**Background**

A firm leases press-brake cells to sheet-metal shops. Each cell needs a six-axis robot arm on a floor track that takes a blank from a stack, holds it through every bend and puts the part on a pallet. Cells change site every year or two and get hard use: rushed set-ups, collisions, little care.

**Goals**

- Carry 50 kg at the tool flange, gripper included, and reach 2,470 mm from the swing axis to the wrist centre.
- Run on a track 4.5 m long, with at least 2.7 m of working travel at 0.8 m/s or more.
- Swing half a turn to either side. With the arm stretched and loaded, a quarter turn may take 1.5 s.
- Return to a taught point within ±0.2 mm.

**Constraints**

- Tool flange to ISO 9409-1-100-6-M8, with 6 bar air and signals at the wrist.
- Our control cabinet, on 380 V three-phase, feeds the robot through three size 16B plugs and an 8 mm air hose.
- Everything fixed to the floor, and the carriage, stays within 5.6 × 1.75 m.
- If power fails, every axis holds. With the drives off, each arm joint can be freed by hand from the arm's foot.
- Track, swing, shoulder and elbow survive running into their ends at full speed.
- The air carries mill scale and oil mist, over two shifts a day.
- No single lift above 1.5 t. The track's drive comes out with the arm in place.
- 300 robots a year, at a works cost of EUR 48,000 without the cabinet.
- The maker is a machine builder that buys its castings. Its longest milling machine reaches 2.5 m, and its press brake 3 m.

**Design reasoning**

**What 50 kg asks of shoulder and elbow**

The worst static case is the arm stretched level. I estimate 125 kg for the lower arm, 55 for the forearm, 22 for the wrist housing and 18 for the wrist body, centred 0.4, 1.04, 1.74 and 1.99 m from the shoulder. The load hangs at 640 + 1,330 + 205 = 2,175 mm. The shoulder then holds 9.81 × (50 + 57 + 38 + 36 + 109) ≈ 2,850 N m. The same sum about the elbow gives about 1,450 N m. These two numbers govern the arm.

**Why the arm travels instead of growing**

A fixed arm could cover the line only with some 1.5 m more reach. The load's share at the shoulder would rise from 1,070 to 1,800 N m before the arm's own extra weight. A moving carriage keeps the arm short.

A 4.5 m track allows 3,000 mm of travel. With the carriage against its buffers, about 290 mm remains at that end for the folded cover.

**A short lower arm and a long forearm**

Shoulder offset, lower arm and forearm are 500, 640 and 1,330 mm, which gives the 2,470. Two equal links of 985 mm would carry the 40 kg elbow drive 345 mm further out and cost the shoulder another 135 N m, half its margin. The price is a harder-worked elbow.

Base, turret and lower arm are ductile iron, for stiffness near the carriage. Forearm and wrist are A356 aluminium: the elbow has only about 110 N m in hand, and iron at the same walls weighs 2.6 times as much. All six are sand castings with cores. At 300 a year patterns pay for themselves; die-casting tools of this size would not, and milling from solid wastes most of the metal.

**Seven motors in three sizes**

Every motor is a servo with a spring-applied brake, meant to hold its axis without power. Using three frame sizes and no balancer serves the cost aim. Cycloidal reducers are bought with their main bearings.

- Shoulder: 28 N m × 141 × 0.8, limited by the reducer to 3,130 N m, against 2,850.
- Elbow: 14.3 × 145 × 0.8, limited to 1,560 N m, against 1,450.
- Roll and bend: 260 and 240 N m, against about 105 with the load 205 mm off the axis.
- Turn: 2.4 × 81 × 0.8 = 155 N m, enough for 50 kg centred 0.3 m off the axis.
- Swing: gravity does nothing here. Peak torque is 4,700 N m on about 830 kg m², or 5.7 rad/s². At 125°/s a quarter turn takes 1.1 s.

The swing motor could sit on its axis, but the cables would then have to wrap round the outside. A 26:104 gear pair moves it 130 mm aside, and the harnesses rise through a lined tube of 56 mm bore. The bend motor lies 265 mm behind its axis and drives by a toothed belt, which keeps it away from the sheet.

**A whole turn with a hard stop**

A fixed post of 40 mm against a 30 mm pin at 201 mm radius would cost 70 / 201 rad, or 20° of swing. I let the pin tip a lever 16° either way onto a buffer, so the joint keeps ±180°. Stretched and at full speed the arm brings 0.5 × 830 × 2.18² ≈ 1,970 J, plus the rotor; each buffer is specified for 2,200 J. Shoulder and elbow have polyurethane pads.

**A straight bed from a short milling machine**

A cast bed would need a 4.5 m pattern. Two stock tubes of 150 × 250 × 8, joined by five cross members, need only a saw and welding. With 13 kN midway between feet 975 mm apart, a beam sags about 0.02 mm.

The bed is stress-relieved before its seats are milled. Each 3,990 mm rail lies on two bars of 1,995 mm, so each half of the bed is within the machine's 2.5 m and both are cut from one datum.

Four size 45 blocks stand 560 × 580 mm apart. With the arm stretched sideways the tilt is about 4.6 kN m, so a block carries 2.5 + 4.0 = 6.5 kN against a rating of 77 kN.

**Driving a tonne along the press**

A 40 mm ball screw with 3.5 m between bearings whips at about 440 rpm, or 0.3 m/s even with a 40 mm lead. A module 3 rack has no such limit. The 22-tooth pinion behind a 10:1 gearbox gives 14.3 × 10 × 0.95 / 0.033 = 4.1 kN, and 9.4 kN at peak, for about 1,020 kg. Shims above the drive set its play to 0.04 mm and later take up wear. Two 600 J buffers at each end meet 510 J at 1 m/s, plus the rotor.

**Keeping scale out and cables whole**

Pleated covers close the bed on both sides of the carriage, and lip seals close the gear rooms. Cables run in a chain in front of the bed, at 166 mm radius: 7.9 diameters for the thickest. The chain's trough is two bent lengths of 2,475 mm, within the brake's 3 m. Its loop needs 500 mm beyond the track's left end.

The cabinet's plugs meet a closed steel box in the trough. In the arm, one conduit loops round shoulder and elbow.

**Assembly and service**

The bed is levelled on ten feet, then takes rails, rack, carriage, drive, covers and chain. Base and turret go on as one unit, followed by lower arm, forearm and wrist; the connector box in the base is fitted out last. Each arm joint is mastered with a gauge pin.

With the hood and six screws off, the track drive slides out to the front. One manifold on the deck greases blocks and rack. Seven buttons on the base release the arm's brakes, an enable button in series with one for each joint. In a power cut a battery in the steel box at the cabinet's plugs feeds them.

**Check against the brief**

- 50 kg: to be tested. By calculation the elbow works at 93% of its rating, on estimated masses that must be weighed first. By static torque the load's centre may lie about 0.2 m beyond the flange. The roll bearing is rated at 1,850 N m of tilt against an estimated 1,800 at the elbow's peak with the load at the flange, and that rating must be confirmed. With the load further out, the controller must limit the elbow's peak.
- Reach 2,470 mm, track 4,500 mm, travel 3,000 mm against 2,700: met.
- Track speed: to be tested. 0.8 m/s needs 2,315 rpm, above the 2,000 rpm at which the motor gives its full 3 kW. If its maker forbids that, the gearbox must be 8:1, for 1,852.
- Swing: ±180° met; the quarter turn, 1.1 s by calculation, to be tested, since it takes the motor to 2,900 rpm. At 2,000 rpm it would need 1.3 s.
- Repeatability: to be tested. Play in the swing gears alone is 0.24 / 104 / 34.86 × 2,470 = 0.16 mm at the wrist. Lost motion in the reducers adds to it and must be specified.
- Flange, air, signals and cabinet plugs: met, with six M8 on 100 mm, 8 mm air and an M12 socket at the wrist, and three 16B sockets.
- Floor space: met, about 5.0 × 1.54 m of 5.6 × 1.75.
- Holding without power: brakes on all seven axes; holding torque to be tested. The shoulder's needs 2,850 / 141 ≈ 20 N m, which its order must state. Hand release: met. On the cabinet's 24 V alone it could free nobody whom the arm has pinned in a power cut, so a 24 V battery of 2 Ah backs up the release buttons' supply. At the 4 A of all seven brakes that is about half an hour, and one joint needs far less. The battery is tried at every change of site. A freed shoulder or elbow falls: a sign at the buttons, not in the model yet, must have it slung first.
- End stops: not met at the roll bearing, not shown at the elbow's reducer; the rest to be tested, since the arm buffers' ratings are calculated. They do not stop the forearm meeting the turret, or the arm the covers; the controller must. The shoulder's pads stop the stretched arm from 2.09 rad/s within 6°, at 2.09² / (2 × 0.105) ≈ 21 rad/s² on average, which tilts the roll bearing with about 2,500 N m. A pad pushes about twice as hard at its peak, and wrist and load add up to 570 by their weight, so the bearing sees about 5,600 against its 1,850; the elbow's pads bring about 4,800, and the swing's buffers about 3,700. Held stiff, the elbow's reducer would see about 13,000 N m at the shoulder's stop, against its peak of 3,900: its brake's slip must be worked out, and pads or reducer changed to suit. Before release the roll joint must get a larger bearing, rated for those 5,600 N m, and each kilogram it adds takes about 7 N m of the elbow's 110 in hand. The roll reducer, its housing and the wrist's flange have to be laid out anew round it. The model still has the smaller roll bearing.
- Scale, oil mist and two shifts: to be tested. With the elbow fully folded the conduit bends to only two diameters and will wear first. That is 3.5 diameters of the harness inside, so the loop must be laid out wider before release. The reducers' life over two shifts must be worked out too.
- Lifts: met if the carriage comes off the bed first, since together they are close to the limit. Bed about 1,100 kg, arm 590, carriage 380.
- Track drive out with the arm on: met. Changing a guide block does mean lifting the arm, whose foot covers one of its four screws.
- EUR 48,000: not costed. Stock-tube bed, sand castings, three motor sizes, no balancer and laser-cut covers serve it.

design.py (build123d, millimetres) builds the pieces and their assembly, and ends with product, the parts list, where each made piece names the folder of its shop programs. Its other words: bodies: what moves as one, the first standing still; joins: how the copies of a body hold; joints: a tree, each at 0 in the pose drawn; stops: copies that meet at the end of a range; loops: pins that close a linkage; couples: gears, screws, belts and cables; followers: pushed along until they touch; cables: drawn only; order: each copy with the way it comes from, and how far; show: about six seconds of the product at work; stands: false if it is held, hung or bolted down; mounted: what a wall, door or bench holds; limp: a chain's hinge; pushed: stays until it is moved on; slings: cloth or cord fast to two bodies; yearly: how many are made in a year; spec: the ratings, loads, sizes and flows of such a product; turn: leaves its place by turning; drives: what moves each axis; tools: tool points with their payload; tolerances: datums, sizes and fits that matter, by piece. Part 1 of 6:

FILE: design.py
"""Six-axis bending robot for 50 kg, reaching 2,470 mm to the wrist centre, on a 4.5 m floor track."""

import cmath
import math
from bisect import bisect
from functools import cache
from itertools import accumulate
from typing import NamedTuple

from build123d import *


# ---------------------------------------------------------------- axes and pose
DECK = 400  # top of the carriage, on which the arm stands
CARRIAGE_X = -90  # from the middle of the track
STROKE, OVERRUN = 3000, 40  # the working stroke, and from each of its ends to the buffers
SHOULDER_OUT, SHOULDER_UP = 500, 440
LOWER_ARM, FOREARM, HAND = 640, 1330, 205
LOWER_ARM_LEAN, FOREARM_LEAN = -36, 1.5  # forward from upright
SWING_RANGE, SHOULDER_RANGE, ELBOW_RANGE = 180, (-75, 135), 148  # either way, from upright, and either way from stretched

# ---------------------------------------------------------------- track
TRACK_L, TRACK_W = 4500, 1130
END_T, END_LOW = 20, 70  # end plates and beam caps
BEAM_W, BEAM_H, BEAM_WALL, BEAM_R = 150, 250, 8, 16  # hollow section
BEAM_L = TRACK_L - 4 * END_T
GAUGE = 580  # between the beams, and between the rails
BEAM_IN, BEAM_OUT = (GAUGE - BEAM_W) / 2, (GAUGE + BEAM_W) / 2
CROSS, CROSS_Z = 150, 155  # square tube and its height
CROSS_X = [900 * k for k in range(-2, 3)]
FEET_X = [-1810 + 975 * k for k in range(5)]
PAD_L, PAD_Y, PAD_T, PAD_GAP = 270, (130, 490), 20, 2.5
FOOT_SHIM = (75, 21, PAD_GAP)  # side, slot and height; they fill the gap once the bed is level
EARTH_BOSS, EARTH_BOSS_X, EARTH_WASHER = (20, 15), 97, (6.1, 14, 1.3)  # welded on the foot nearest to the feed, and left bare
FOOT_L, FOOT_Y, FOOT_T = 220, (200, 435), 20
JACK_Y, CLAMP_X = 413, 70
ANCHOR_X, ANCHOR_Y = 105, (165, 467)  # a pair of floor anchors on each side of the foot
BEAM_LOW = PAD_T + PAD_GAP + FOOT_T
BEAM_TOP = BEAM_LOW + BEAM_H
CAP_Y, END_BOLT_Y, END_BOLT_Z = (200, 455), 420, (115, 230)
RAIL_W, RAIL_H, RAIL_PITCH, RAIL_HOLES, RAIL_SINK = 45, 38, 105, 38, 17  # profile rail 45
RAIL_L = RAIL_PITCH * RAIL_HOLES
BLOCK_W, BLOCK_L, BLOCK_H, BLOCK_HOLES, BLOCK_X = 120, 140, 60, (80, 100), 280  # its flanged blocks
PLATE_L, PLATE_FRONT, PLATE_T = 790, -860, 30  # carriage plate, of ground stock
RAIL_Z = DECK - PLATE_T - BLOCK_H
SEAT_W, SEAT_T, SEAT_SHOULDER = 70, RAIL_Z - BEAM_TOP, 5  # rail seat and its datum shoulder, as milled in the welded bed
RACK_M, RACK_TEETH, RACK_SIDE, PINION_TEETH = 3, 346, 29, 22
RACK_L, RACK_HOLES, RACK_PITCH = RACK_TEETH * RACK_M * math.pi, 26, 125
RACK_SEAT, RACK_LEDGE, RACK_RELIEF = (30, 50), 23, 8  # the rack stands on the ledge; the relief clears the pinion
SEAT_L, RACK_SEAT_L = RAIL_L / 2, RACK_HOLES * RACK_PITCH / 2  # each seat is two bars end to end
DATUM_DOWEL, DATUM_PITCH = (10, 30), 70  # beside the front blocks and the drive's cheek
MESH_SHIM, RACK_PLAY = (50, 13, 2.5), 0.04  # packs of shims and foils over the drive set the mesh to this backlash; 0.05 more takes up 0.036 of wear
DRIVE_X, DRIVE_DOWN, DRIVE_FACE = -257, 108, -478  # gearbox flange on the carriage
DRIVE_T, DRIVE_BAR, CHEEK_X, CHEEK_L = 25, 150, 72.5, 200  # of flat bar
DRIVE_H = DRIVE_BAR - 0.3  # ground along the top
DRIVE_SCREW_PITCH = 94
GEARBOX, GEARBOX_PILOT, GEARBOX_PCD, GEARBOX_SHAFT, GEARBOX_L, GEARBOX_IN = 115, 110, 130, 32, 270, 150  # size 115
PINION_Z = (30, 54, 84)  # hub, teeth and end, from the gearbox flange
PINION_HUB, PINION_BORE = 56, GEARBOX_SHAFT - 0.02  # at 150 C it slides on with 0.03 of play; cold, it grips with 470 N m and spares the key
PINION_PULLER, PINION_WAY = 45, 80  # between its two threads for a puller; the hole by which it leaves the drive plate with the gearbox
RACK_Z = DECK - DRIVE_DOWN - RACK_M * PINION_TEETH / 2 - (RACK_SIDE - RACK_M)  # its back
BUFFER_D, BUFFER_H, BUFFER_STUD, BUFFER_Y, BUFFER_Z, BUFFER_PLATE_T = 100, 100, 37, 100, 298, 25
STRIKER, STRIKER_X, STRIKER_HOLES = (60, 300, 120), 330, (-100, -35, 35, 100)
BUFFER_X = STROKE / 2 + OVERRUN + STRIKER_X + STRIKER[0] / 2 + BUFFER_H
SWITCH_X, SWITCH_Y = (-1610, -1410, 1410, 1610), 178  # the cam meets the inner ones 230 mm before the buffers, the outer ones 10 mm past the stroke
SWITCH_ANGLE, SWITCH_T, SWITCH_W = 60, 6, 50  # their brackets
CAM, SWITCH_GAP, SWITCH_L, SWITCH_THREAD_L = (200, 20, 30), 2, 78, 70
SKIRT_Z, PLEAT, FOLDS, FRAME_T = 215, 43, 48, 10  # bellows; each has cloth for the whole stroke and the buffers' give
GUIDE, GUIDE_WALL = 40, 4
GUIDE_ARM, GUIDE_ARM_T, GUIDE_ARM_X = (70, 50), 5, [975 * k for k in range(-2, 3)]  # foot and height
APRON_T, APRON_LAP = 3, 40  # the plates that take the bellows at the carriage
FRAME_CLEARANCE = 7  # ISO 273 coarse, for the M6 screws of the bellows' frames
BELLOWS_X = PLATE_L / 2 + 2 * APRON_T + 1
HOOD_X, HOOD_Y, HOOD_H, HOOD_T, HOOD_TOP_T = (-370, 410), (-960, -586), 225, 2, 6
HOOD_LIP, HOOD_LID_PLAY = 25, 0.5  # the lid laps over its front
CHAIN_Y, CHAIN_W, CHAIN_H, CHAIN_PITCH, CHAIN_WALL, CHAIN_BAR = -780, 150, 75, 92, 18, 32
CHAIN_MOVING, CHAIN_FIXED, CHAIN_LINKS, CHAIN_R = -800, -380, 32, 166  # its end pins
CHAIN_TAB, CHAIN_TAB_T, CHAIN_GRIP = (64, 100), 5, (48, 31)  # beyond each end pin; height of its clamp, and of the cables in it
AIR_D = 8  # the tool's air hose
CHAIN_CABLES = [(-44, 14), (-28, 6), (8, 21), (36, 18), (-15, AIR_D)]  # place across the chain, diameter
TONGUE_X, TONGUE_T = (-868, -300), 8
TROUGH_X, TROUGH_L, TROUGH_W, TROUGH_H, TROUGH_T = -2750, 2475, 180, 75, 3
FEED_X, FEED_L, FEED_W, FEED_H, FEED_T, FEED_TAB = -60, 540, 160, 125, 4, 90  # the closed box that the cabinet's cables plug into
FEED_Z, FEED_PITCH, FEED_RIM, FEED_GASKET, FEED_LID_T = 102, 170, 24, (10, 2), 2
RELEASE_BATTERY, RELEASE_BATTERY_AT = (130, 90, 48), (440, -5)  # on the feed box's floor, under the signal socket
FEED_LID_HOLES = [(x, y) for x in (17, 185, 355, 523) for y in (-63, 63)]  # between the sockets
GLANDS = {16: (20, 22), 25: (29, 27), 32: (36, 31)}  # thread: flats, height
GLAND_AT, MANIFOLD_AT, CLIP_AT = (342, -825), (75, -513), (-170, -845)

# ---------------------------------------------------------------- arm castings
STOCK = 3  # left on faces and bores that are machined
DRAFT, CROWN = 1, 2  # degrees from the parting: on flat walls, and on lofted ones
ARM_PIN, WRIST_PIN, FLANGE_PIN = 8, 6, 4  # the gauge pins by which the joints are mastered
SWING_ZERO, SWING_ZERO_R, SWING_EAR, SWING_EAR_Z = 90, 234, 58, (196, 216)  # J1 is mastered facing the press, through an ear on the turret
BASE_FOOT, BASE_FOOT_T, BASE_RELIEF, BASE_PAD = (600, 660), 30, 5, (160, 180)
BASE_R, BASE_H, BASE_WALL, BASE_WELL = (238, 200), 168, 16, (176, 145)
BASE_BOLTS = [*((x, y) for x in (-180, 180) for y in (-290, 290)), *((x, y) for x in (-260, 260) for y in (-195, 195))]
BASE_DOWEL, BASE_DOWELS, BASE_DOWEL_ZONE = (12, 40), [(-250, -270), (250, 270)], 0.1  # a round one and a diamond pin, and the position zone of their holes
BASE_EYES = [(270, -90), (270, 90), (-222, -302), (-222, 302)]  # M16 eyebolts lift the whole arm
SWING_PIN, SWING_PIN_R, SWING_PIN_Z, SWING_BOSS = (30, 90), 201, 143, 40  # it hangs from the turret's rim
BASE_LEDGE = (183, 140)  # radius and height; the pin runs round over it
TOGGLE, TOGGLE_ENDS, TOGGLE_WAIST = (40, 120), (-18, 140), (108, 128, 6)  # the lever that it meets: section, ends from the pivot, and the grooves under its head
TOGGLE_Y, TOGGLE_Z, TOGGLE_FREE, TOGGLE_PIVOT = 246, 30, 16, (20, 160)  # it tips so far either way, and so leaves J1 a whole turn
PIVOT_PRESS = 0.03  # its pivot slides through the outer wall, and is pressed into the inner one
SWING_BUFFER, SWING_BUFFER_UP = (100, 80, 20, 12), 68  # diameter, height, stud and thread; its place on the lever
TOGGLE_BOX, TOGGLE_WALL, TOGGLE_FLOOR = (312, 118), 18, 16  # width and height of the cast box round them
BASE_CLAMP_X, BASE_CLAMP_H, BASE_CABLES = -262, 36, [(-28, 20), (-7, 16), (16, 24), (35, AIR_D)]  # J1, J2, J3 to J6, air
BOX_BACK, BOX_FRONT, BOX_W, BOX_H, BOX_WALL = -370, -238, 300, 185, 14  # connector box
LID_X, LID, LID_HOLE = -292, (136, 256), (100, 220)
PANEL, PANEL_T, PANEL_Z, PANEL_HOLE = (272, 146), 6, 102, (236, 110)
PANEL_WALL = 19  # the box's wall that takes the panel's blind threads
SOCKETS, AIR_AT = [(5, 0), (85, 0)], (-44, -34)  # on the panel; motors, signals
EARTH_AT, EARTH_SPOT = (-284, -238), 40  # a spot face on the foot, left bare
RELEASE_AT = [(-44, 32), *((x, y) for x in (-74, -102) for y in (32, 0, -32))]  # enable, and the brakes of J1 to J6
COVER_T = 3
BOARD, BOARD_T, BOARD_HOLES, STANDOFF = (70, 130), 1.6, (60, 120), 10
SHELF, SHELF_T, SHELF_Z, BOARD_OUT = (84, 134, 24), 2, 127, 46  # the bracket that holds it face up under the lid: reach, width and leg
BOARD_PLUGS = [(-18, 45), (-18, -45), (18, -45)]  # from the cabinet, to the arm, to the buttons
CELL_AT, CELL_PEGS = (23, -26), [(-6, 2.75), (6, 49.23)]  # the holder's plus pin, and its pegs from there
J1_SEAT, J1_MOTOR_Y, J1_MOTOR_Z = 197, -130, 420
J1_M, J1_TEETH, J1_GEAR_W = 2, (26, 104), 24
J1_BEARING_DOWN = 89  # from the motor's face to the bearing that steadies its pinion
J1_TUBE = (70, 62, 200)  # outside, inside, length
LINER_BORE, LINER_COLLAR, LINER_NOSE, LINER_PRESS = 56, (69, 3), (65, 7), 0.08  # a plastic liner in each end of it
TUBE_FLANGE, TUBE_FLANGE_T, KEEPER_T = 110, 8, 3  # a ring under the tube's screws shuts the lower liner's collar into the flange
J1_FILL_Z, J1_VENT_Z = 124, 399  # grease goes in under the reducer and comes out under the motor's seal
DRUM_FOOT = 175
DRUM = [(0, DRUM_FOOT - STOCK), (215, DRUM_FOOT - STOCK), (215, 285, 12), (192, 305, 8), (188, 352, 22), (0, 360)]
GEAR_ROOM, GEAR_ROOF = (280, 290), 305
TOWER, TOWER_CORNER, SCOOP = 146, 30, 196
SCOOP_WALL = 10  # between the scoop round the J1 motor and the neck's hollow
# rows: x, y0, y1, z0, z1, fullness above and below
NECK = [(-172, -48, 62, 255, 345, 3, 3), (-90, -110, 112, 215, 388, 3, 3), (40, -148, 122, 190, 440, 4, 3), (160, -146, 124, 182, 482, 4, 3),
        (280, -118, 124, 208, 524, 4, 3), (400, -80, 122, 262, 574, 4, 3), (500, -45, 112, 290, 590, 4, 3)]
NECK_WALL = 14
DISH, DISH_AT, DISH_SLOPE = (124, 84, 7), (-85, 0, 390), 25  # in the ramp behind the J1 motor
SHOULDER_R = 182
SHOULDER = [(0, -134), (SHOULDER_R - 2, -134), (SHOULDER_R + 1, 25, 70), (140, 80, 8), (0, 80)]  # about J2, toward the motor
HOIST_BOSS = (44, 6)  # square, on its front: side and height
STOP_R, STOP_ANGLE, STOP_Y, STOP_LUG = 220, 40, 100, (66, 50)  # the lower arm's lug: place, ahead of the arm, and size
STOP_PAD, STOP_GAP, STOP_RIB_T = (64, 64, 70, 8), 1, (58, 27)  # length, width, height and screws; play at the ends of the range; root and tip of the rib behind it
ELBOW_STOP_R, ELBOW_STOP_Z, ELBOW_LUG, ELBOW_LUG_TOP = 205, -123, (70, 44), -112  # a second lug meets two pads on a keel under the forearm
ELBOW_PAD, PAD_PLATE_T, KEEL_WALL = (70, 32, 56, 6), 6, 19
NECK_GRIP, NECK_CABLES = (64, 20), [(11, 20), (-12, 16)]  # the J1 and J2 harnesses: height, diameter
HOLDER, HOLDER_PCD, HOLDER_PORT = (90, 20), 76, 50  # of the conduit
J2_SEAT, J2_MOTOR, J2_WELL = 82, -35, (246, 54)
LOWER_FACE, LOWER_MIDDLE, LOWER_BACK, LOWER_WALL = -140, -190, -240, 10
LOWER = [(0, -160, 160, -236, -144, 5, 4), (150, -142, 142, -237, -143, 5, 4), (330, -112, 112, -237, -143, 5, 4),
         (500, -116, 116, -236, -144, 5, 4), (640, -130, 130, -230, -150, 5, 4)]
J2_HUB, J2_SUNK, J2_WEB, J2_CAP = 350, 12, 30, 270
J2_RELIEF, J3_DIMPLE = (136, 6), (22, 6)  # sunk in the casting, for the heads of the screws that hold it to be machined
HOLD_DOWN, HOLD_DOWN_PCD = 6.5, 100  # their holes
J3_HUB = [(0, LOWER_FACE + STOCK), (152, LOWER_FACE + STOCK), (153.5, -209, 45), (98, -265), (0, -265)]
J3_SEAT, J3_MOTOR, J3_SUNK, J3_WEB = -184, -262, 10, 22
ELBOW, ELBOW_BACK, ELBOW_FACE, ELBOW_SLOPE, ELBOW_MOUTH = 300, -135, 10, 0.3, (240, -14)
FORE = [(10, -138, 138, -126, 40, 6, 4), (120, -118, 118, -120, 72, 6, 4), (240, -84, 84, -92, 88, 6, 3), (360, -74, 74, -68, 146, 6, 3),
        (430, -74, 74, -64, 150, 6, 3), (550, -74, 74, -66, 150, 6, 3), (632, -76, 76, -76, 150, 6, 3)]
FORE_WALL, FORE_END = 9, 644
FORE_COVER_X, FORE_COVER_W, FORE_COVER_Z, FORE_HATCH = (345, 636), 128, 158, 92
J4_RING, J4_FRONT, J4_SPIGOT, J4_MOTOR, J4_SEAT = 214, 206, 200, 640, 724
J4_SCREW_PCD, J4_SCREW_SINK, J4_DOWEL = 178, 35, (8, 20)
J4_RELIEF = 0.3  # between the housing's shoulder and the forearm's rim, so that only the face round the screws bears
J4_ZERO_R, J5_ZERO_R, J6_ZERO_R, J5_EAR = 96.5, 87, 59, (16, 14)  # where the wrist's mastering pins go; J5 is bent square for it
J4_M, J4_TEETH, J4_GEAR_W = 1.5, (23, 53), 14
J4_OFFSET = J4_M * sum(J4_TEETH) / 2
J4_TUBE = (30, 26, 152)
MILLED_WAY = 88  # round the flanges of the J4 and J5 motors
GRIP_X, GRIP, GRIP_HOLE = 794, (23, 36.6, 12), 35  # the bush that makes the harness turn with the wrist
WRIST = [(796, -49, 49, -49, 49, 2.2, 2.2), (848, -51, 51, -52, 52, 2.4, 2.2), (930, -64, 64, -68, 124, 5, 2.5), (1010, -76, 76, -58, 168, 6, 2.6),
         (1100, -79, 79, -36, 172, 6, 2.8), (1190, -79, 79, 84, 172, 6, 4), (1260, -78, 78, 92, 172, 6, 5), (1330, -76, 76, 92, 172, 6, 5)]
WRIST_WALL, WRIST_FLANGE, J4_SUNK, J4_WEB = 7, 172, 4, 18
SIDE_ARM, SIDE_IN, SIDE_OUT, BELT_FLOOR = 160, 88, 176, 146
BELT_COVER_W, BELT_ROOM_W, BELT_COVER_X = 156, 134, 1076  # centre of its rear end
WINDOW, WINDOW_AT, WINDOW_SLOPE = (122, 76), (932, 0, 128), 33
J5_SEAT, J5_MOTOR_Z, J5_PLATE_T, J5_SUNK, J5_WEB = 106, 132, 8, 12, 14
BELT_PITCH, BELT_TEETH, BELT_W, PULLEY_TEETH = 5, 130, 15, 24  # HTD 5M
BELT_SPAN = BELT_PITCH * (BELT_TEETH - PULLEY_TEETH) / 2
J5_MOTOR_X = FOREARM - BELT_SPAN
THICK_WASHER = (5.3, 15, 2)  # DIN 7349
WASHERS = {5: (5.3, 10, 1), 8: (8.4, 16, 1.6), 16: (17, 30, 3)}  # ISO 7089, 300 HV, where a joint's screws bear on aluminium
GROMMET_D, GROMMET_X, GROMMET_Z = 24, 1000, -62  # where the J6 lead leaves the far side
OUTLET_X, OUTLET_Z = (918, 950), -76  # air and signals for the tool, on the far side
POINTER_X, POINTER_W, POINTER_T, POINTER_PAD = (672, 786), (36, 14), 2, 26
SADDLE_X, SADDLE, SADDLE_PITCH = 412, (16, 44, 16), 32  # under the forearm's cover
HAND_D, HAND_BOSS, HAND_CAP, HAND_CAP_Z = 148, 108, 102, -58
J6_SEAT, J6_MOTOR, J6_SUNK = 148, 45, 3
FLANGE_D, FLANGE_T, FLANGE_PCD, FLANGE_RECESS = 125, 20, 100, 63  # ISO 9409-1-100-6-M8
HARNESS_D, CONDUIT_LANES = 42, (-4.5, 12.5)  # the conduit round shoulder and elbow; in its bore of 36 the harness and the hose lie side by side
BRACKET, BRACKET_T = (76, 56, 96), 6  # in the elbow: width, rise, shelf


class Motor(NamedTuple):
    """An AC servo motor. Its flange face is z = 0, and its shaft points up."""
    name: str
    side: float
    flange: float
    pilot: float
    spigot: float
    pcd: float
    screw: int
    lengths: tuple  # stator, brake, encoder
    shaft: float
    reach: float
    key: tuple  # width, height over the shaft
    end_screw: int
    kg: float


M180 = Motor("AC servo motor 400 V 4.4 kW, 28 N m, frame 180, with PTC thermal protector, 24 V brake, absolute encoder and plugs", 180, 18, 114.3, 3, 200, 12, (160, 55, 45), 35, 79, (10, 3), 12, 25)
M130 = Motor("AC servo motor 400 V 3 kW, 14.3 N m, frame 130, with PTC thermal protector, 24 V brake, absolute encoder and plugs", 130, 13, 110, 5, 145, 8, (155, 50, 40), 24, 55, (8, 3), 8, 14)
M80 = Motor("AC servo motor 400 V 750 W, 2.4 N m, frame 80, with PTC thermal protector, 24 V brake, absolute encoder and plugs", 80, 8, 70, 3, 90, 6, (88, 32, 30), 19, 35, (6, 2.5), 6, 3.4)


class Reducer(NamedTuple):
    """A cycloidal reducer with its own main bearing and output seal. Its case seats on z = 0, and its output looks up."""
    name: str
    ratio: float
    od: float
    flange: float
    pilot: float
    back: float
    bolts: tuple  # circle, count, thread
    out: float
    out_d: float
    out_bolts: tuple
    dowel: int
    bore: float
    grease: tuple  # radius and angle of the way through the output and the cycloid stage
    kg: float


# Their output threads, dowel, anvil and grease holes, input gears and the pulley shaft are made to order, and the teeth inside aren't drawn
R1 = Reducer("cycloidal reducer 200C, hollow, 1960 N m", 34.86, 347, 30, 300, 40, (322, 12, 12), 62, 260, (210, 9, 16), 10, 92, (121, 0), 55.6)
R2 = Reducer("cycloidal reducer 320E with input gear, 3136 N m", 141, 325, 30, 284, 55, (304, 16, 12), 70, 245, (190, 12, 16), 10, 52, (95, 180), 44.3)
R3 = Reducer("cycloidal reducer 160E with input gear, 1568 N m", 145, 280, 25, 240, 35, (260, 12, 12), 59, 204, (146, 12, 16), 10, 42, (46, 210), 26.4)
R4 = Reducer("single-stage cycloidal reducer C25, hollow, 410 N m, with main bearing for 1850 N m of tilt", 59, 185, 44, 154, 8, (170, 12, 8), 58, 145, (125, 8, 8), 6, 46, (62.5, 270), 12.5)
R5 = Reducer("cycloidal reducer 25N with pulley shaft, 245 N m", 126, 133, 20, 113, 22, (123, 12, 5), 40, 94, (66, 9, 8), 6, 22, (42, 80), 3.8)
R6 = Reducer("cycloidal reducer 25N with input gear, 245 N m", 81, 133, 20, 113, 22, (123, 12, 5), 40, 94, (78, 12, 6), 6, 32, (39, 180), 3.8)
ARM_DOWEL, WRIST_DOWEL = ((r.dowel, 2 * r.dowel) for r in (R1, R4))  # the spigot centres a link on its output, and one of these diamond pins clocks it
J1_HUB = (130, 86, 105, 8, 74)  # on the hollow input: flange, spigot, bolt circle, thread, bore
J4_HUB = (68, 44, 56, 4, 33)
SEALS = {"J1": (60, 85, 8), "J1 tube": (70, 90, 10), "J2": (50, 72, 8), "J3": (40, 62, 7), "J4": (40, 52, 7), "J5": (25, 35, 7), "J6": (30, 47, 7)}  # DIN 3760
J1_BEARING, J5_BEARING, BEARING_PRESS = (60, 72, 25), (25, 42, 9), 0.02  # NK 60/25 and 6905, each in an N7 bore
J5_PILOT = (12, 21, 5)  # 6801, beyond the sun gear
J5_BEARING_Z = J5_SEAT + R5.back + 0.1  # the reducer's back keeps it in its seat
J5_SEAL_Z = J5_BEARING_Z + J5_BEARING[2] + SEALS["J5"][2] + 0.4  # its back
J5_PILOT_Z = J5_SEAT - R5.flange - 2 - J5_PILOT[2]
BACKLASH = 0.12  # taken off each tooth
GREASE_WAY = 6
FIT = 0.04  # taken off a spigot or shaft that slides into an H7 bore
DIAMOND_LAND, DIAMOND_WAIST, DIAMOND_PRESS = 0.15, 0.75, 0.02  # of a diamond pin: land and waist as shares of its diameter, and what its p6 shank is over
DIAMOND_COLLAR, COLLAR_SEAT = (4, 2), (6, 2.2)  # the collar by which two pieces shut such a pin in, and its counterbore: wider than the pin by, and high
ANVIL_WAY = 2  # in pin diameters: the hole in a reducer's back by which an anvil carries the output while its pin is pressed in
EDGE_BREAK, SHEET_BREAK = 0.5, 0.25  # on the cut edges that a hand meets
PITCH = {3: 0.5, 4: 0.7, 5: 0.8, 6: 1, 8: 1.25, 10: 1.5, 12: 1.75, 16: 2, 20: 2.5}
GLAND_PITCH = 1.5
CLEARANCE = {3: 3.4, 4: 4.5, 5: 5.5, 6: 6.6, 8: 9, 10: 11, 12: 13.5, 16: 17.5, 20: 22}
HEAD = {3: 5.5, 4: 7, 5: 8.5, 6: 10, 8: 13, 10: 16, 12: 18, 16: 24, 20: 30}
COUNTERBORE = {6: 11, 8: 15, 10: 18, 12: 20}

# ---------------------------------------------------------------- modelling helpers
CUT = Mode.SUBTRACT
STANDING = (Align.CENTER, Align.CENTER, Align.MIN)


def disc(d, z0, z1, on=Plane.XY, at=((0, 0),), mode=Mode.ADD):
    """Cylinders between two heights over a plane."""
    with Locations(*[on.location * Pos(x, y, min(z0, z1)) for x, y in at]):
        Cylinder(d / 2, abs(z1 - z0), align=STANDING, mode=mode)


def block(x0, x1, y0, y1, z0, z1, r=0, on=Plane.XY, mode=Mode.ADD, taper=0):
    """A box between its faces; r rounds its upright edges, up to a slot. With taper it narrows from z0 to z1."""
    w, h = abs(x1 - x0), abs(y1 - y0)
    with BuildSketch(on.offset(z0)) as plan:
        with Locations(((x0 + x1) / 2, (y0 + y1) / 2)):
            if not r:
                Rectangle(w, h)
            elif 2 * r < min(w, h):
                RectangleRounded(w, h, r)
            elif w == h:
                Circle(r)
            else:
                SlotOverall(max(w, h), min(w, h), rotation=0 if w > h else 90)
    extrude(plan.sketch, z1 - z0, dir=on.z_dir, taper=taper, mode=mode)


def outline(points, on=Plane.XY):
    """A sketch through corners (x, y), or (x, y, radius) where they are rounded."""
    with BuildSketch(on) as plan:
        with BuildLine():
            Polyline(*[p[:2] for p in points], close=True)
        make_face()
        for p in points:
            if len(p) > 2:
                fillet(plan.vertices().sort_by_distance((*p[:2], 0))[0], p[2])
    return plan.sketch


def prism(points, z0, z1, on=Plane.XY, mode=Mode.ADD, taper=0):
    extrude(outline(points, on.offset(z0)), z1 - z0, dir=on.z_dir, taper=taper, mode=mode)


def turned(profile, on=Plane.XY, mode=Mode.ADD):
    """A profile of (radius, height) revolved about the plane's normal."""
    revolve(outline(profile, Plane(on.origin, on.x_dir, -on.y_dir)), Axis(on.origin, on.z_dir), mode=mode)


def ring(pcd, n, start=0.0):
    return [(pcd / 2 * math.cos(a), pcd / 2 * math.sin(a)) for a in (math.radians(start + 360 * k / n) for k in range(n))]


def grid(xs, ys):
    return [(x, y) for x in xs for y in ys]


def facing(way, x=0, y=0, z=0):
    """The plane at a point that looks along an axis, such as "-Y". Its own x is X, or Y if it looks along X."""
    normal = [(way[1] == axis) * (1 if way[0] == "+" else -1) for axis in "XYZ"]
    return Plane((x, y, z), (0, 1, 0) if way[1] == "X" else (1, 0, 0), normal)


def section(pull, x, y0, y1, z0, z1, above, below):
    """The outline across X of a cast link, with draft from y = 0 or from its mid height. above, below: 2 an ellipse, 3 full, 6 nearly square."""
    mid, slope, edges = (z0 + z1) / 2, math.tan(math.radians(CROWN)), []
    for high, power in ((z1 - mid, above), (z0 - mid, below)):
        quarter = [(1, 0), *((math.cos(k * math.pi / 400) ** (2 / power), math.sin(k * math.pi / 400) ** (2 / power)) for k in range(1, 200))]
        shares = [*((y1, u, v) for u, v in quarter), (y1, 0, 1), *((y0, u, v) for u, v in quarter[::-1])]
        fine = [Vector(x, side * u * (1 - (pull == "Z") * slope * v * abs(high / side)), mid + high * v * (1 - (pull == "Y") * slope * u * abs(side / high))) for side, u, v in shares]
        run = [0, *accumulate((b - a).length for a, b in zip(fine, fine[1:]))]
        spots = [(bisect(run, s := run[-1] * k / 12) - 1, s) for k in range(1, 12)]
        points = [fine[0], *(fine[i] + (fine[i + 1] - fine[i]) * ((s - run[i]) / (run[i + 1] - run[i])) for i, s in spots), fine[-1]]
        ways = [Vector(0, 0, way * high).normalized() * (run[-1] / 12) for way in (1, -1)]
        edges.append(Edge.make_spline(points, ways, parameters=list(range(13)), scale=False))
    return Wire(edges)


def even(rows, count=20):
    """Rows at even steps, on curves that pass through the given ones and never overshoot them."""
    steps = [math.hypot(b[0] - a[0], max(abs(v - u) for u, v in zip(a[1:5], b[1:5]))) for a, b in zip(rows, rows[1:])]
    rates = [[(v - u) / h for u, v in zip(a, b)] for a, b, h in zip(rows, rows[1:], steps)]
    slopes = [rates[0], *([2 * p * q / (p + q) if p * q > 0 else 0 for p, q in zip(a, b)] for a, b in zip(rates, rates[1:])), rates[-1]]
    out = []
    for i in range(count):
        s, k = i * sum(steps) / (count - 1), 0
        while k < len(steps) - 1 and s > steps[k]:
            s, k = s - steps[k], k + 1
        t, h = s / steps[k], steps[k]
        out.append([(1 + 2 * t) * (1 - t) ** 2 * a + t * (1 - t) ** 2 * h * p + t * t * (3 - 2 * t) * b + t * t * (t - 1) * h * q for a, b, p, q in zip(rows[k], rows[k + 1], slopes[k], slopes[k + 1])])
    return out


def body(rows, wall=0, ends=(0, 0), pull="Y"):
    """A smooth solid along X through rows (x, y0, y1, z0, z1, above, below). With wall: the room inside it, its ends drawn in by ends."""
    rows = even(rows)
    near = [(rows[max(k - 1, 0)], rows[min(k + 1, len(rows) - 1)]) for k in range(len(rows))]
    rows = [[r[0], *(r[i] + wall * math.hypot(1, (b[i] - a[i]) / (b[0] - a[0])) * (1 if i % 2 else -1) for i in range(1, 5)), *r[5:]] for r, (a, b) in zip(rows, near)]
    rows[0][0] += ends[0]
    rows[-1][0] -= ends[1]
    return Solid.make_loft([section(pull, *r) for r in rows])


def back(plane):
    return Plane(plane.origin, plane.x_dir, -plane.z_dir)


def shifted(plane, x=0, y=0):
    return Plane(plane.from_local_coords((x, y)), plane.x_dir, plane.z_dir)


class Holes(NamedTuple):
    """Holes that go into a face. The plane looks out of the metal."""
    face: Plane
    at: list
    d: float
    depth: float
    kind: str = "drill"  # or "tap", "ream"
    blind: bool = False
    sink: float = 0  # depth of a counterbore
    sink_d: float = 0
    pitch: float = 0
    cone: float = 0  # diameter of a countersink

    def seats(self, place=Location()):
        return [place * self.face.location * Pos(x, y, -self.sink) for x, y in self.at]

    def threads(self):
        return [{"male": False, "d": self.d, "pitch": self.pitch, "from": list(self.face.from_local_coords((x, y, 0))), "to": list(self.face.from_local_coords((x, y, -self.depth)))} for x, y in self.at]


def clear(face, at, m, depth, sink=0):
    return Holes(face, at, CLEARANCE[m], depth, sink=sink, sink_d=COUNTERBORE[m] if sink else 0)


def tapped(face, at, m, depth=0, through=0, pitch=0):
    return Holes(face, at, m, through or depth or 2 * m, "tap", not through, pitch=pitch or PITCH[m])


def gland_threads(face, at, m, through):
    return tapped(face, at, m, through=through, pitch=GLAND_PITCH)


class Pocket(NamedTuple):
    """A milled recess with round corners, from its mouth down. kind: "solid", "cored" (cast with STOCK), or "face" (a raised face, milled over)."""
    face: Plane
    w: float
    h: float
    r: float
    depth: float
    kind: str
    band: float  # how far the floor reaches in from the wall
    fit: bool = False  # H7, with a lead-in


def bore(face, d, depth, kind="cored", inner=0, fit=False):
    return Pocket(face, d, d, d / 2, depth, kind, (d - inner) / 2, fit)


def skim(face, w, h=0, r=0, band=0):
    """A machined face on a boss, round if it has one size."""
    return Pocket(face.offset(STOCK + 1), w, h or w, r or min(w, h or w) / 2, STOCK + 1, "face", band or min(w, h or w) / 2)


class BackFace(NamedTuple):
    """The seat for screw heads behind a flange, which a disc cutter reaches from the side. The plane looks into the flange."""
    face: Plane
    inner: float
    outer: float
    width: float


class Rim(NamedTuple):
    """The edge of a face, which a chamfer mill breaks. The plane looks out of the metal."""
    face: Plane
    contour: list | float  # corners, or a diameter
    inside: bool = False  # the mouth of a bore
    gap: float = 0  # degrees that a round one leaves out to each side of +X


def plate_rims(corners, z0, z1):
    """Round both faces of a plate."""
    return [Rim(facing("+Z", z=z1), corners), Rim(facing("-Z", z=z0), [(x, -y, *r) for x, y, *r in corners[::-1]])]


def break_edge(rim):
    face, size = rim.face, EDGE_BREAK
    if isinstance(rim.contour, list):
        with BuildPart() as burr:
            extrude(Face(outline(rim.contour).wire().offset_2d(size / 2)), size, dir=(0, 0, -1))
            prism(rim.contour, -size, size, mode=CUT, taper=45)
        add(face.location * burr.part, mode=CUT)
        return
    r, into = rim.contour / 2, size if rim.inside else -size
    start = Plane(face.location * Rot(0, 0, rim.gap) * Rot(90, 0, 0))
    revolve(outline([(r + into, 0), (r - into / 2, 0), (r - into / 2, -1.5 * size)], start), Axis(face.origin, face.z_dir), 360 - 2 * rim.gap, mode=CUT)


def machine(*features):
    """Takes holes, pockets and edge breaks out of the piece that is being built."""
    for f in features:
        if isinstance(f, Rim):
            break_edge(f)
            continue
        if isinstance(f, BackFace):
            turned([(f.inner / 2, 0), (f.outer / 2, 0), (f.outer / 2, -f.width), (f.inner / 2, -f.width)], f.face, CUT)
            continue
        if isinstance(f, Pocket):
            block(-f.w / 2, f.w / 2, -f.h / 2, f.h / 2, -f.depth, STOCK + 1 if f.kind == "cored" else 0, f.r, f.face, CUT)
            if f.fit:
                turned([(0, 0), (f.r + 0.6, 0), (f.r - 0.4, -1), (0, -1)], f.face, CUT)
            continue
        disc(f.d, -f.depth - (0 if f.blind else 0.5), 0, f.face, f.at, CUT)
        if f.sink:
            disc(f.sink_d, -f.sink, 0, f.face, f.at, CUT)
        for x, y in f.at if f.cone else ():
            turned([(0, 0), (f.cone / 2, 0), (0, -f.cone / 2)], shifted(f.face, x, y), CUT)
        if f.kind == "tap" and f.blind:
            disc(f.d - f.pitch, -f.depth - 3 * f.pitch, 0, f.face, f.at, CUT)


def core_out(*features):
    """Leaves the cored pockets in a casting, with stock on wall and floor."""
    for f in features:
        if isinstance(f, Pocket) and f.kind == "cored":
            block(STOCK - f.w / 2, f.w / 2 - STOCK, STOCK - f.h / 2, f.h / 2 - STOCK, min(STOCK - f.depth, 0) - 0.01, STOCK + 1, f.r - STOCK, f.face, CUT)


def case_seat(r, at, mouth=0, floor=15):
    """For a reducer's case: room for its flange, the pilot bore, and last the threads."""
    pcd, n, m = r.bolts
    room = [bore(at.offset(mouth), r.od + 5, mouth, inner=r.pilot - 8)] if mouth else []
    return [*room, bore(at, r.pilot, r.back + 2, inner=r.pilot - 2 * floor, fit=True), tapped(at, ring(pcd, n), m, 2 * m + 2 * (m < 8))]


def case_screws(r, at):
    return clear(at.offset(r.flange), ring(*r.bolts[:2]), r.bolts[2], r.flange)


def output_screws(r, at, web, sink=0):
    return clear(at.offset(r.out + web), ring(*r.out_bolts[:2], 180 / r.out_bolts[1]), r.out_bolts[2], web, sink)


def output_seat(r, at, sunk, inner=0):
    return bore(back(at.offset(r.out - sunk)), r.out_d, sunk, inner=inner, fit=True)


def output_dowel(r, at):
    """The hole in a link for the dowel that clocks it on the output."""
    return Holes(back(at.offset(r.out)), [(r.out_bolts[0] / 2, 0)], r.dowel, r.dowel + 4, "ream", True)


def collar_seat(face, at, d, depth, blind=False):
    """The hole for a diamond pin with a collar."""
    return Holes(face, [at], d, depth, "ream", blind, COLLAR_SEAT[1], d + COLLAR_SEAT[0])


def grease_spot(r):
    return ring(2 * r.grease[0], 1, r.grease[1])


def grease_way(r, at, depth):
    """The hole in a link over the output's grease way."""
    return Holes(back(shifted(at.offset(r.out), *grease_spot(r)[0])), [(0, 0)], GREASE_WAY, depth, blind=True)


def zero_hole(face, d, through=0):
    """Both links of a joint have one; it stands at its mastering angle when one gauge pin slides through the first into the second"""
    return Holes(face, [(0, 0)], d, through or d + 2, "ream", not through)


def motor_screws(m, at):
    return clear(back(at).offset(m.flange), ring(m.pcd, 4, 45), m.screw, m.flange)


def motor_seat(m, at, seal, kind="cored"):
    """For a motor: pilot, seat of the lip seal, and threads."""
    face = back(at)
    return [bore(face, m.pilot, m.spigot + 1, kind, seal[0] * (kind == "cored"), True), bore(face.offset(-m.spigot - 1), seal[1], seal[2] + 1, kind, seal[0] * (kind == "cored"), True),
            tapped(face, ring(m.pcd, 4, 45), m.screw)]


def teeth(module, count, z0, z1, thinned=BACKLASH):
    """Involute teeth of 20 degrees, one of them on +X."""
    pitch, pressure = module * count / 2, math.radians(20)
    base, root, tip = pitch * math.cos(pressure), pitch - 1.25 * module, pitch + module
    involute = lambda a: math.tan(a) - a
    half = lambda r: (math.pi * module / 2 - thinned) / (2 * pitch) + involute(pressure) - involute(math.acos(min(base / r, 1)))
    start = max(base, root + 0.35 * module)
    foot = min(half(root) + (0.2 + 5 / count) * module / root, 0.95 * math.pi / count)
    knee = (root + 0.15 * module, half(root + 0.15 * module) + 3.3 / count * module / root)
    edges = []
    for k in range(count):
        at = lambda r, a: Vector(r * math.cos(2 * math.pi * k / count + a), r * math.sin(2 * math.pi * k / count + a), z0)
        flank = [(start, half(start)), ((start + tip) / 2, half((start + tip) / 2)), (tip, half(tip))]
        for side in (-1, 1):
            edges.append(Edge.make_three_point_arc(*[at(r, side * a) for r, a in flank]))
            edges.append(Edge.make_three_point_arc(at(root, side * foot), at(knee[0], side * knee[1]), at(start, side * half(start))))
        edges.append(Edge.make_three_point_arc(at(tip, -half(tip)), at(tip, 0), at(tip, half(tip))))
        edges.append(Edge.make_three_point_arc(at(root, foot), at(root, math.pi / count), at(root, 2 * math.pi / count - foot)))
    extrude(Face(Wire(edges)), z1 - z0, dir=(0, 0, 1))


def keyed_bore(d, key, z0, z1):
    disc(d, z0, z1, mode=CUT)
    block(0, d / 2 + key[1] + 0.3, -key[0] / 2, key[0] / 2, z0, z1, mode=CUT)


def keyed_shaft(d, key, z0, z1, start):
    """A shaft with its DIN 6885 key, from start to near its end."""
    turned([(0, z0), ((d - FIT) / 2, z0), ((d - FIT) / 2, z1 - 0.8), (d / 2 - 0.8, z1), (0, z1)])
    block(-(key[0] - FIT) / 2, (key[0] - FIT) / 2, start, z1 - 3, 0, d / 2 + key[1], (key[0] - FIT) / 2, facing("+X"))


# ---------------------------------------------------------------- standard parts
@cache
def make_screw(standard, m, length):
    with BuildPart() as screw:
        tip, top, key = min(0.12 * m, 0.6), 0, m / 2
        turned([(0, 0), (m / 2, 0), (m / 2, tip - length), (m / 2 - tip, -length), (0, -length)])
        if standard == "ISO4762":
            turned([(0, 0), (HEAD[m] / 2, 0), (HEAD[m] / 2, 0.9 * m), (HEAD[m] / 2 - 0.1 * m, m), (0, m)])
            top, key = m, 0.8 * m
        if standard == "ISO7380":
            r, top, key = {3: 2.85, 4: 3.8, 5: 4.75, 6: 5.25}[m], 0.55 * m, 0.6 * m
            turned([(0, 0), (r, 0), (r, 0.08 * m), (0.85 * r, 0.28 * m), (0.42 * m, top), (0, top)])
        if standard == "ISO4017":
            extrude(hexagon(1.5 * m), 0.625 * m)
        else:
            extrude(hexagon(key, top), -0.4 * m, mode=CUT)
    return screw.part


def hexagon(flats, z=0):
    with BuildSketch(Plane.XY.offset(z)) as plan:
        RegularPolygon(flats / 2, 6, major_radius=False)
    return plan.sketch


@cache
def make_nut(m, flats, height):
    with BuildPart() as nut:
        extrude(hexagon(flats), height)
        disc(m, 0, height, mode=CUT)
    return nut.part


@cache
def make_dowel(d, length):
    with BuildPart() as pin:
        turned([(0, 0), (0.4 * d, 0), (d / 2, 0.1 * d), (d / 2, length - 0.1 * d), (0.4 * d, length), (0, length)])
    return pin.part


@cache
def make_diamond_pin(d, length, collar=False):
    """Its lower half is pressed in. Its head bears on two lands, toward +Y and -Y: it clocks a piece, and leaves it free along X."""
    shank, head, land, waist, half = (d + DIAMOND_PRESS) / 2, (d - FIT) / 2, DIAMOND_LAND * d / 2, DIAMOND_WAIST * d / 2, length / 2
    with BuildPart() as pin:
        turned([(0, 0), (0.4 * d, 0), (shank, 0.1 * d), (shank, half), (head, half), (head, length - 0.1 * d), (0.4 * d, length), (0, length)])
        for side in (-1, 1):
            prism([(side * x, y) for x, y in ((waist, 0), (land, -head), (d, -head), (d, head), (land, head))], half, length, mode=CUT)
        if collar:
            disc(d + DIAMOND_COLLAR[0], 0, DIAMOND_COLLAR[1], Plane.XY.offset(half - COLLAR_SEAT[1]))
    return pin.part


@cache
def make_ring(d, od, t):
    """A washer or a plain bush."""
    with BuildPart() as washer:
        disc(od, 0, t)
        disc(d, 0, t, mode=CUT)
    return washer.part


@cache
def make_shim_pack(side, slot, high):
    """Its slot is open toward -Y."""
    with BuildPart() as pack:
        block(-side / 2, side / 2, -side / 2 - 5, side / 2 - 5, 0, high, 4)
        block(-slot / 2, slot / 2, -side, slot / 2, 0, high, slot / 2, mode=CUT)
    return pack.part


LUG_T, LUG_L, LUG_BARREL = 1.7, 18, 5.5


@cache
def make_earth_lug():
    with BuildPart() as lug:
        block(-5, 12, -5, 5, 0, LUG_T, 5)
        disc(LUG_BARREL, 9, LUG_L, facing("+X", z=LUG_BARREL / 2 + 0.1))
        disc(6.4, 0, LUG_T, mode=CUT)
    return lug.part


EARTH_THREAD = tapped(Plane.XY.offset(EARTH_BOSS[1]), [(0, 0)], 6, through=EARTH_BOSS[1])


@cache
def make_earth_boss():
    with BuildPart() as boss:
        disc(EARTH_BOSS[0], 0, EARTH_BOSS[1])
        machine(EARTH_THREAD)
    return boss.part


@cache
def make_grommet():
    with BuildPart() as grommet:
        turned([(5, -3), (GROMMET_D / 2 + 3, -3, 1.5), (GROMMET_D / 2 + 3, 0), (GROMMET_D / 2, 0), (GROMMET_D / 2, 12), (GROMMET_D / 2 - 2, 15), (5, 15)])
    return grommet.part


@cache
def make_seal(d, od, w):
    """Its open side, with the spring, looks up into the grease."""
    r, h = d / 2, (od - d) / 2
    case = [(0.93, 0), (1, 0.1), (1, 0.9), (0.93, 1), (0.76, 1), (0.72, 0.95), (0.72, 0.28)]
    lip = [(0.3, 0.28), (0.25, 0.42), (0.3, 0.56), (0.36, 0.8), (0.3, 0.95), (0.23, 0.95), (0, 0.72), (0.205, 0.28), (0.22, 0)]
    with BuildPart() as seal:
        turned([*((r + a * h, b * w) for a, b in case), *((r + a * w, b * w) for a, b in lip)])
    return seal.part


@cache
def make_bearing_ring(size, outer):
    d, od, w = size
    parting = d + (od - d) / 3
    with BuildPart() as race:
        disc(od if outer else parting, 0, w)
        disc(parting + 0.6 if outer else d, 0, w, mode=CUT)
    return race.part


@cache
def make_needle_bearing(d, od, w):
    """Its needles run on the hardened shaft. They are drawn as one with the ring"""
    with BuildPart() as bearing:
        turned(rectangle((d + FIT) / 2, od / 2, 0, w, 0.6))
    return bearing.part


def motor_housing(m, z0, z1):
    """A square body, fluted at its corners so that a key reaches the flange screws."""
    half, flute = m.side / 2 - 1, m.pcd / 2 * math.sqrt(0.5) - HEAD[m.screw] / 2 - 1.5
    quarter = [(half, flute, 0.02 * m.side), (flute, flute, HEAD[m.screw] / 2), (flute, half, 0.02 * m.side)]
    turns = [lambda x, y: (x, y), lambda x, y: (-y, x), lambda x, y: (-x, -y), lambda x, y: (y, -x)]
    prism([(*turn(x, y), r) for turn in turns for x, y, r in quarter], z0, z1)


def motor_end(m):
    return tapped(Plane.XY.offset(m.reach), [(0, 0)], m.end_screw, 2.5 * m.end_screw)


@cache
def make_stator(m):
    long = m.lengths[0]
    with BuildPart() as stator:
        block(-m.side / 2, m.side / 2, -m.side / 2, m.side / 2, -m.flange, 0)
        disc(m.pcd + HEAD[m.screw] + 4, -m.flange, 0, mode=Mode.INTERSECT)
        turned([(0, 0), ((m.pilot - FIT) / 2, 0), ((m.pilot - FIT) / 2, m.spigot - 0.6), (m.pilot / 2 - 0.6, m.spigot), (0, m.spigot)])
        motor_housing(m, -long, -m.flange)
        disc(0.5 * m.side + 1.6, -0.85 * long, -0.22 * long, mode=CUT)
        disc(m.shaft + 0.2, -long, m.spigot, mode=CUT)
        machine(motor_screws(m, Plane.XY))
    return stator.part


@cache
def make_rotor(m):
    long = m.lengths[0]
    with BuildPart() as rotor:
        keyed_shaft(m.shaft, m.key, -long - m.lengths[1] - 8, m.reach, m.spigot + 12)
        disc(0.5 * m.side, 0.3 - 0.85 * long, -0.22 * long - 0.3)
        disc(0.6 * m.side, -long - 0.45 * m.lengths[1], -long - 0.3 * m.lengths[1])  # brake disc
        machine(motor_end(m))
    return rotor.part


def plug_planes(m):
    """The mouths of the power and the encoder socket."""
    stator, brake, encoder = m.lengths
    places = [(m.side / 2 - 1, -stator - brake / 2), (0.31 * m.side, -stator - brake - encoder / 2)]
    return [facing("+Y", x + 20, 20, z) if m is M180 else facing("+X", x + 8, 0, z) for x, z in places]


@cache
def make_brake(m):
    top, long = -m.lengths[0], m.lengths[1]
    with BuildPart() as brake:
        motor_housing(m, top - long, top)
        chamfer(brake.faces().sort_by(Axis.Z)[0].edges(), 0.01 * m.side)
        disc(0.6 * m.side + 2, top - 0.45 * long - 0.3, top - 0.3 * long + 0.3, mode=CUT)
        disc(m.shaft + 2, top - long, top, mode=CUT)
        if m is not M80:
            block(-19, 19, -19, 19, -40 if m is M180 else -12, 0, 5, plug_planes(m)[0])
            if m is M180:
                block(m.side / 2 - 4, m.side / 2 + 6, -19, 19, top - long / 2 - 19, top - long / 2 + 19)
    return brake.part


@cache
def make_encoder(m):
    top, long, r = -m.lengths[0] - m.lengths[1], m.lengths[2], 0.31 * m.side
    with BuildPart() as encoder:
        turned([(0, top), (r + 2, top), (r, top - long, 0.05 * m.side), (0, top - long)])
        disc(m.shaft + 2, top - 9, top, mode=CUT)
        if m is M80:
            block(r - 8, r + 9, -19, 19, top - long + 4, top, 2)  # flat sockets with their plugs
        else:
            block(-15, 15, -15, 15, -38 if m is M180 else -14, 0, 4, plug_planes(m)[1])
            if m is M180:
                block(r - 6, r + 8, -15, 15, top - long / 2 - 15, top - long / 2 + 15)
    return encoder.part


@cache
def make_motor_plug(d):
    with BuildPart() as plug:
        turned([(0, 0), (d / 2, 0), (d / 2, 14), (0.42 * d, 15), (0.42 * d, 32), (0.46 * d, 33), (0.46 * d, 42), (0.3 * d, 48), (0, 48)])
    return plug.part

def output_threads(r):
    pcd, n, m = r.out_bolts
    return tapped(Plane.XY.offset(r.out), ring(pcd, n, 180 / n), m, 2 * m + 2)


J5_CASE_THREADS = tapped(facing("-Z"), ring(*R5.bolts[:2]), R5.bolts[2], through=R5.flange)
J6_ZERO_AT = ring(2 * J6_ZERO_R, 1, 135)[0]


@cache
def make_case(r):
    with BuildPart() as case:
        pilot, rim = (r.pilot - FIT) / 2, r.od / 2
        turned([(r.bore / 2 + 8, -r.back), (pilot - 1, -r.back), (pilot, 1 - r.back), (pilot, 0), (rim - 1, 0), (rim, 1), (rim, r.flange - 1), (rim - 1, r.flange), (pilot, r.flange),
                (pilot, r.flange + 4), (r.out_d / 2 + 0.4, r.flange + 4), (r.out_d / 2 + 0.4, 3.7 - r.back), (r.bore / 2 + 8, 3.7 - r.back)])
        machine(J5_CASE_THREADS if r is R5 else case_screws(r, Plane.XY))
        disc(9, -r.back, 3.7 - r.back, at=ring(2 * r.grease[0], 4, 45), mode=CUT)
        disc(ANVIL_WAY * r.dowel, -r.back, 3.7 - r.back, at=output_dowel(r, Plane.XY).at, mode=CUT)
        if r is R6:
            machine(zero_hole(facing("+Z", *J6_ZERO_AT, r.flange), FLANGE_PIN))
    return case.part


@cache
def make_output(r):
    with BuildPart() as output:
        rim = (r.out_d - FIT) / 2
        turned([(0, 4 - r.back), (rim, 4 - r.back), (rim, r.out - 1), (rim - 1, r.out), (0, r.out)])
        disc(r.bore, -r.back, r.out if "hollow" in r.name else r.flange + 2, mode=CUT)
        machine(output_threads(r))
        disc(r.dowel, r.out - r.dowel, r.out, at=output_dowel(r, Plane.XY).at, mode=CUT)
        disc(GREASE_WAY, -r.back, r.out, at=grease_spot(r), mode=CUT)
        turned(rectangle(r.grease[0] - 8, r.grease[0] + 3.5, -r.back, 8 - r.back), mode=CUT)  # the room round the cycloid discs
        if r is R5:
            disc(J5_PILOT[1], 0, J5_SEAT - J5_PILOT_Z, mode=CUT)
            disc(J5_PILOT[1] - 3, 0, J5_SEAT - J5_PILOT_Z + 1, mode=CUT)
    return output.part


def hub_face(r):
    return -r.back - (12 if r is R1 else 6)


def hub_threads(r, hub):
    return tapped(facing("-Z", z=hub_face(r)), ring(hub[2], 6), hub[3], through=-hub_face(r) - r.back - 0.5)


@cache
def make_hollow_input(r, hub):
    flange, spigot, _, _, bore_d = hub
    with BuildPart() as shaft:
        disc(r.bore - 1, hub_face(r), r.out - 2)
        disc(flange, hub_face(r), -r.back - 0.5)
        disc(spigot - FIT, hub_face(r) - 4, hub_face(r))
        disc(bore_d, hub_face(r) - 4, r.out, mode=CUT)
        machine(hub_threads(r, hub))
    return shaft.part


def end_screw(m, grip, top):
    """The screw that draws a gear onto a motor's shaft."""
    return clear(Plane.XY.offset(top), [(0, 0)], m.end_screw, top - m.reach, top - m.reach - grip)


@cache
def make_input_gear(r, m, seat):
    """In the motor's frame; the reducer's case seats at that height."""
    shank, top = r.bore / 2 - 1, seat + r.flange
    with BuildPart() as gear:
        turned([(0, m.spigot + 1), (shank - 1, m.spigot + 1), (shank, m.spigot + 3), (shank, m.reach + 8), (0.7 * shank, m.reach + 14), (0.7 * shank, top - 14), (shank, top - 14), (shank, top), (0, top)])
        keyed_bore(m.shaft, m.key, 0, m.reach)
        machine(end_screw(m, 16, top))
    return gear.part


PULLEY_R = PULLEY_TEETH * BELT_PITCH / (2 * math.pi)
PULLEY_HUB, PULLEY_LOW = BELT_FLOOR - J5_MOTOR_Z, BELT_FLOOR - J5_MOTOR_Z + 2
PULLEY_SCREW = clear(Plane.XY.offset(M80.reach + 3), [(0, 0)], M80.end_screw, 3)
PULLEY_SHAFT = M80._replace(reach=M80.reach - 0.5)  # short, so that the screw draws the pulley against the shoulder


@cache
def make_pulley_shaft():
    """Hardened and ground. In the J5 motor's frame, under the driven pulley."""
    seat, collar, pilot, journal = J5_SEAT - J5_MOTOR_Z, J5_BEARING_Z - J5_MOTOR_Z, J5_PILOT_Z - J5_MOTOR_Z, (J5_BEARING[0] + 0.01) / 2
    with BuildPart() as shaft:
        keyed_shaft(M80.shaft, M80.key, collar, PULLEY_SHAFT.reach, PULLEY_LOW - 1)
        turned([(0, collar), (journal, collar), (journal, PULLEY_HUB - 1.5), (journal - 0.6, PULLEY_HUB), (0, PULLEY_HUB)])
        disc(30, collar - 3.5, collar)
        disc(R5.bore - 2, seat - R5.flange, collar - 3.5)
        disc(J5_PILOT[0] + 2, pilot + J5_PILOT[2], seat - R5.flange)
        disc(J5_PILOT[0] + 0.01, pilot, pilot + J5_PILOT[2])
        machine(motor_end(PULLEY_SHAFT))
    return shaft.part


@cache
def make_pulley():
    """Its keyed bore is blind; as sold it goes through, and a washer takes the screw"""
    z = PULLEY_LOW
    with BuildPart() as pulley:
        disc(2 * PULLEY_R - 1.15, z + 1.5, z + 18.5)
        with BuildSketch(Plane.XY.offset(z + 1.5)):
            with PolarLocations(PULLEY_R, PULLEY_TEETH, 180 / PULLEY_TEETH):
                SlotOverall(5.6, 3.3)
        extrude(amount=17, mode=CUT)
        disc(42, z, z + 1.5)
        disc(42, z + 18.5, z + 20)
        disc(26.5, PULLEY_HUB, z)
        disc(26.5, z + 20, M80.reach + 3)
        keyed_bore(M80.shaft, M80.key, 0, M80.reach)
        machine(PULLEY_SCREW)
    return pulley.part


def belt_point(s, h):
    """The point s along the belt from the top of the motor's pulley, and h outside its cords."""
    wrap, r = math.pi * PULLEY_R, PULLEY_R + h
    lap, s = divmod(s, BELT_SPAN + wrap)
    turn = max(s - BELT_SPAN, 0) / PULLEY_R
    x, y = min(s, BELT_SPAN) + r * math.sin(turn), r * math.cos(turn)
    return (BELT_SPAN - x, -y) if lap % 2 else (x, y)


@cache
def make_belt():
    tooth = [(-1.4, 0), (-0.8, 1.8), (0.8, 1.8), (1.4, 0)]
    low = PULLEY_LOW + 2.5
    with BuildPart() as belt:
        block(-PULLEY_R - 1.2, BELT_SPAN + PULLEY_R + 1.2, -PULLEY_R - 1.2, PULLEY_R + 1.2, low, low + BELT_W, PULLEY_R + 1.2)
        prism([belt_point((k + 0.5) * BELT_PITCH + u, -0.55 - deep) for k in range(BELT_TEETH) for u, deep in tooth], low, low + BELT_W, mode=CUT)
    return belt.part


RAIL_SCREWS = Holes(Plane.XY.offset(RAIL_H), [(RAIL_PITCH * (k - (RAIL_HOLES - 1) / 2), 0) for k in range(RAIL_HOLES)], 14, RAIL_H, sink=RAIL_SINK, sink_d=20)
BLOCK_THREADS = tapped(Plane.XY.offset(BLOCK_H), grid(*[(-v / 2, v / 2) for v in BLOCK_HOLES]), 12, through=22)


def rail_section(play):
    half = [(RAIL_W / 2, 0), (RAIL_W / 2, 9), (16.5, 15), (16.5, 22), (RAIL_W / 2, 28), (RAIL_W / 2, 33), (17.5, RAIL_H)]
    half = [(y + play, z + play * (z > 30)) for y, z in half]
    return [*half, *((-y, z) for y, z in half[::-1])]


@cache
def make_rail():
    with BuildPart() as rail:
        prism(rail_section(0), -RAIL_L / 2, RAIL_L / 2, facing("+X"))
        machine(RAIL_SCREWS)
    return rail.part


@cache
def make_block():
    with BuildPart() as runner:
        block(-48.5, 48.5, -BLOCK_W / 2, BLOCK_W / 2, BLOCK_H - 22, BLOCK_H)
        block(-BLOCK_L / 2, BLOCK_L / 2, -42, 42, 9.5, BLOCK_H - 1, 3)  # with its end caps and wipers
        disc(10, BLOCK_L / 2, BLOCK_L / 2 + 12, facing("+X"), [(0, 49)])  # grease port
        prism(rail_section(0.05), -BLOCK_L, BLOCK_L, facing("+X"), CUT)
        machine(BLOCK_THREADS)
    return runner.part


RACK_SCREWS = clear(facing("-Y", y=-RACK_SIDE), [(RACK_PITCH * (k - (RACK_HOLES - 1) / 2), 10) for k in range(RACK_HOLES)], 8, RACK_SIDE, 9)


@cache
def make_rack():
    """Three lengths, butted with a gauge rack, are drawn as one"""
    step, slope = math.pi * RACK_M, math.tan(math.radians(20))
    root, gap = RACK_SIDE - 2.25 * RACK_M, (step + RACK_PLAY) / 4
    form = [(-gap - RACK_M * slope, RACK_SIDE), (1.25 * RACK_M * slope - gap, root), (gap - 1.25 * RACK_M * slope, root), (gap + RACK_M * slope, RACK_SIDE)]
    top = [((k + 0.5) * step - RACK_L / 2 + x, z) for k in range(RACK_TEETH) for x, z in form]
    with BuildPart() as rack:
        prism([(RACK_L / 2, RACK_SIDE), (RACK_L / 2, 0), (-RACK_L / 2, 0), (-RACK_L / 2, RACK_SIDE), *top], 0, RACK_SIDE, facing("-Y"))
        machine(RACK_SCREWS)
    return rack.part


GEARBOX_FLANGE = tapped(Plane.XY, ring(GEARBOX_PCD, 4, 45), 8, through=13)
GEARBOX_MOTOR = Plane((GEARBOX_IN, 0, -GEARBOX_L), (0, 0, -1), (-1, 0, 0))
GEARBOX_THREADS = tapped(back(GEARBOX_MOTOR), ring(M130.pcd, 4, 45), M130.screw)
GEARBOX_END = tapped(Plane.XY.offset(PINION_Z[2] - 1), [(0, 0)], 12, 28)
GEARBOX_KEY = (10, 3)


@cache
def make_gearbox():
    with BuildPart() as case:
        block(-GEARBOX / 2, GEARBOX / 2, -GEARBOX / 2, GEARBOX / 2, -13, 0, 8)
        turned([(0, 12), (54, 12), ((GEARBOX_PILOT - FIT) / 2, 11), ((GEARBOX_PILOT - FIT) / 2, -13), (56, -13), (56, 65 - GEARBOX_L), (0, 65 - GEARBOX_L)])
        block(-65, 65, -65, 65, -GEARBOX_L - 65, 65 - GEARBOX_L, 10)
        disc(100, 20, GEARBOX_IN - 60, GEARBOX_MOTOR)
        block(-65, 65, -65, 65, 0, 24, 10, GEARBOX_MOTOR)
        disc(M130.pilot, 0, M130.spigot + 1, GEARBOX_MOTOR, mode=CUT)
        turned([(0, 0), (25.5, 0), (25.5, 80), (31, 80), (31, 100), (13, 100), (13, GEARBOX_IN), (0, GEARBOX_IN)], GEARBOX_MOTOR, CUT)
        disc(45.4, -60, 12, mode=CUT)
        disc(24, -GEARBOX_L - 31, -60, mode=CUT)
        machine(GEARBOX_FLANGE, GEARBOX_THREADS)
    return case.part


@cache
def make_gearbox_output():
    with BuildPart() as shaft:
        keyed_shaft(GEARBOX_SHAFT + FIT, GEARBOX_KEY, PINION_Z[0], PINION_Z[2] - 1, PINION_Z[0] + 3)
        disc(45, -59.7, PINION_Z[0])
        disc(23, -GEARBOX_L - 30, -59.7)
        machine(GEARBOX_END)
    return shaft.part


@cache
def make_gearbox_input():
    """The clamp hub and the bevel pinion's shaft, in the motor's frame."""
    with BuildPart() as hub:
        turned([(0, M130.spigot + 2), (25, M130.spigot + 2), (25, 80.3), (30, 80.3), (30, 99.7), (12.5, 99.7), (12.5, GEARBOX_IN - 12.5), (0, GEARBOX_IN - 12.5)])
        keyed_bore(M130.shaft, M130.key, 0, M130.reach + 2)
    return hub.part


@cache
def make_buffer(d, height, stud_l, m):
    with BuildPart() as buffer:
        turned([(0, -stud_l), (m / 2 - 0.6, -stud_l), (m / 2, 0.6 - stud_l), (m / 2, 0), (d / 2, 0), (0.45 * d, height, 0.08 * d), (0, height)])
    return buffer.part
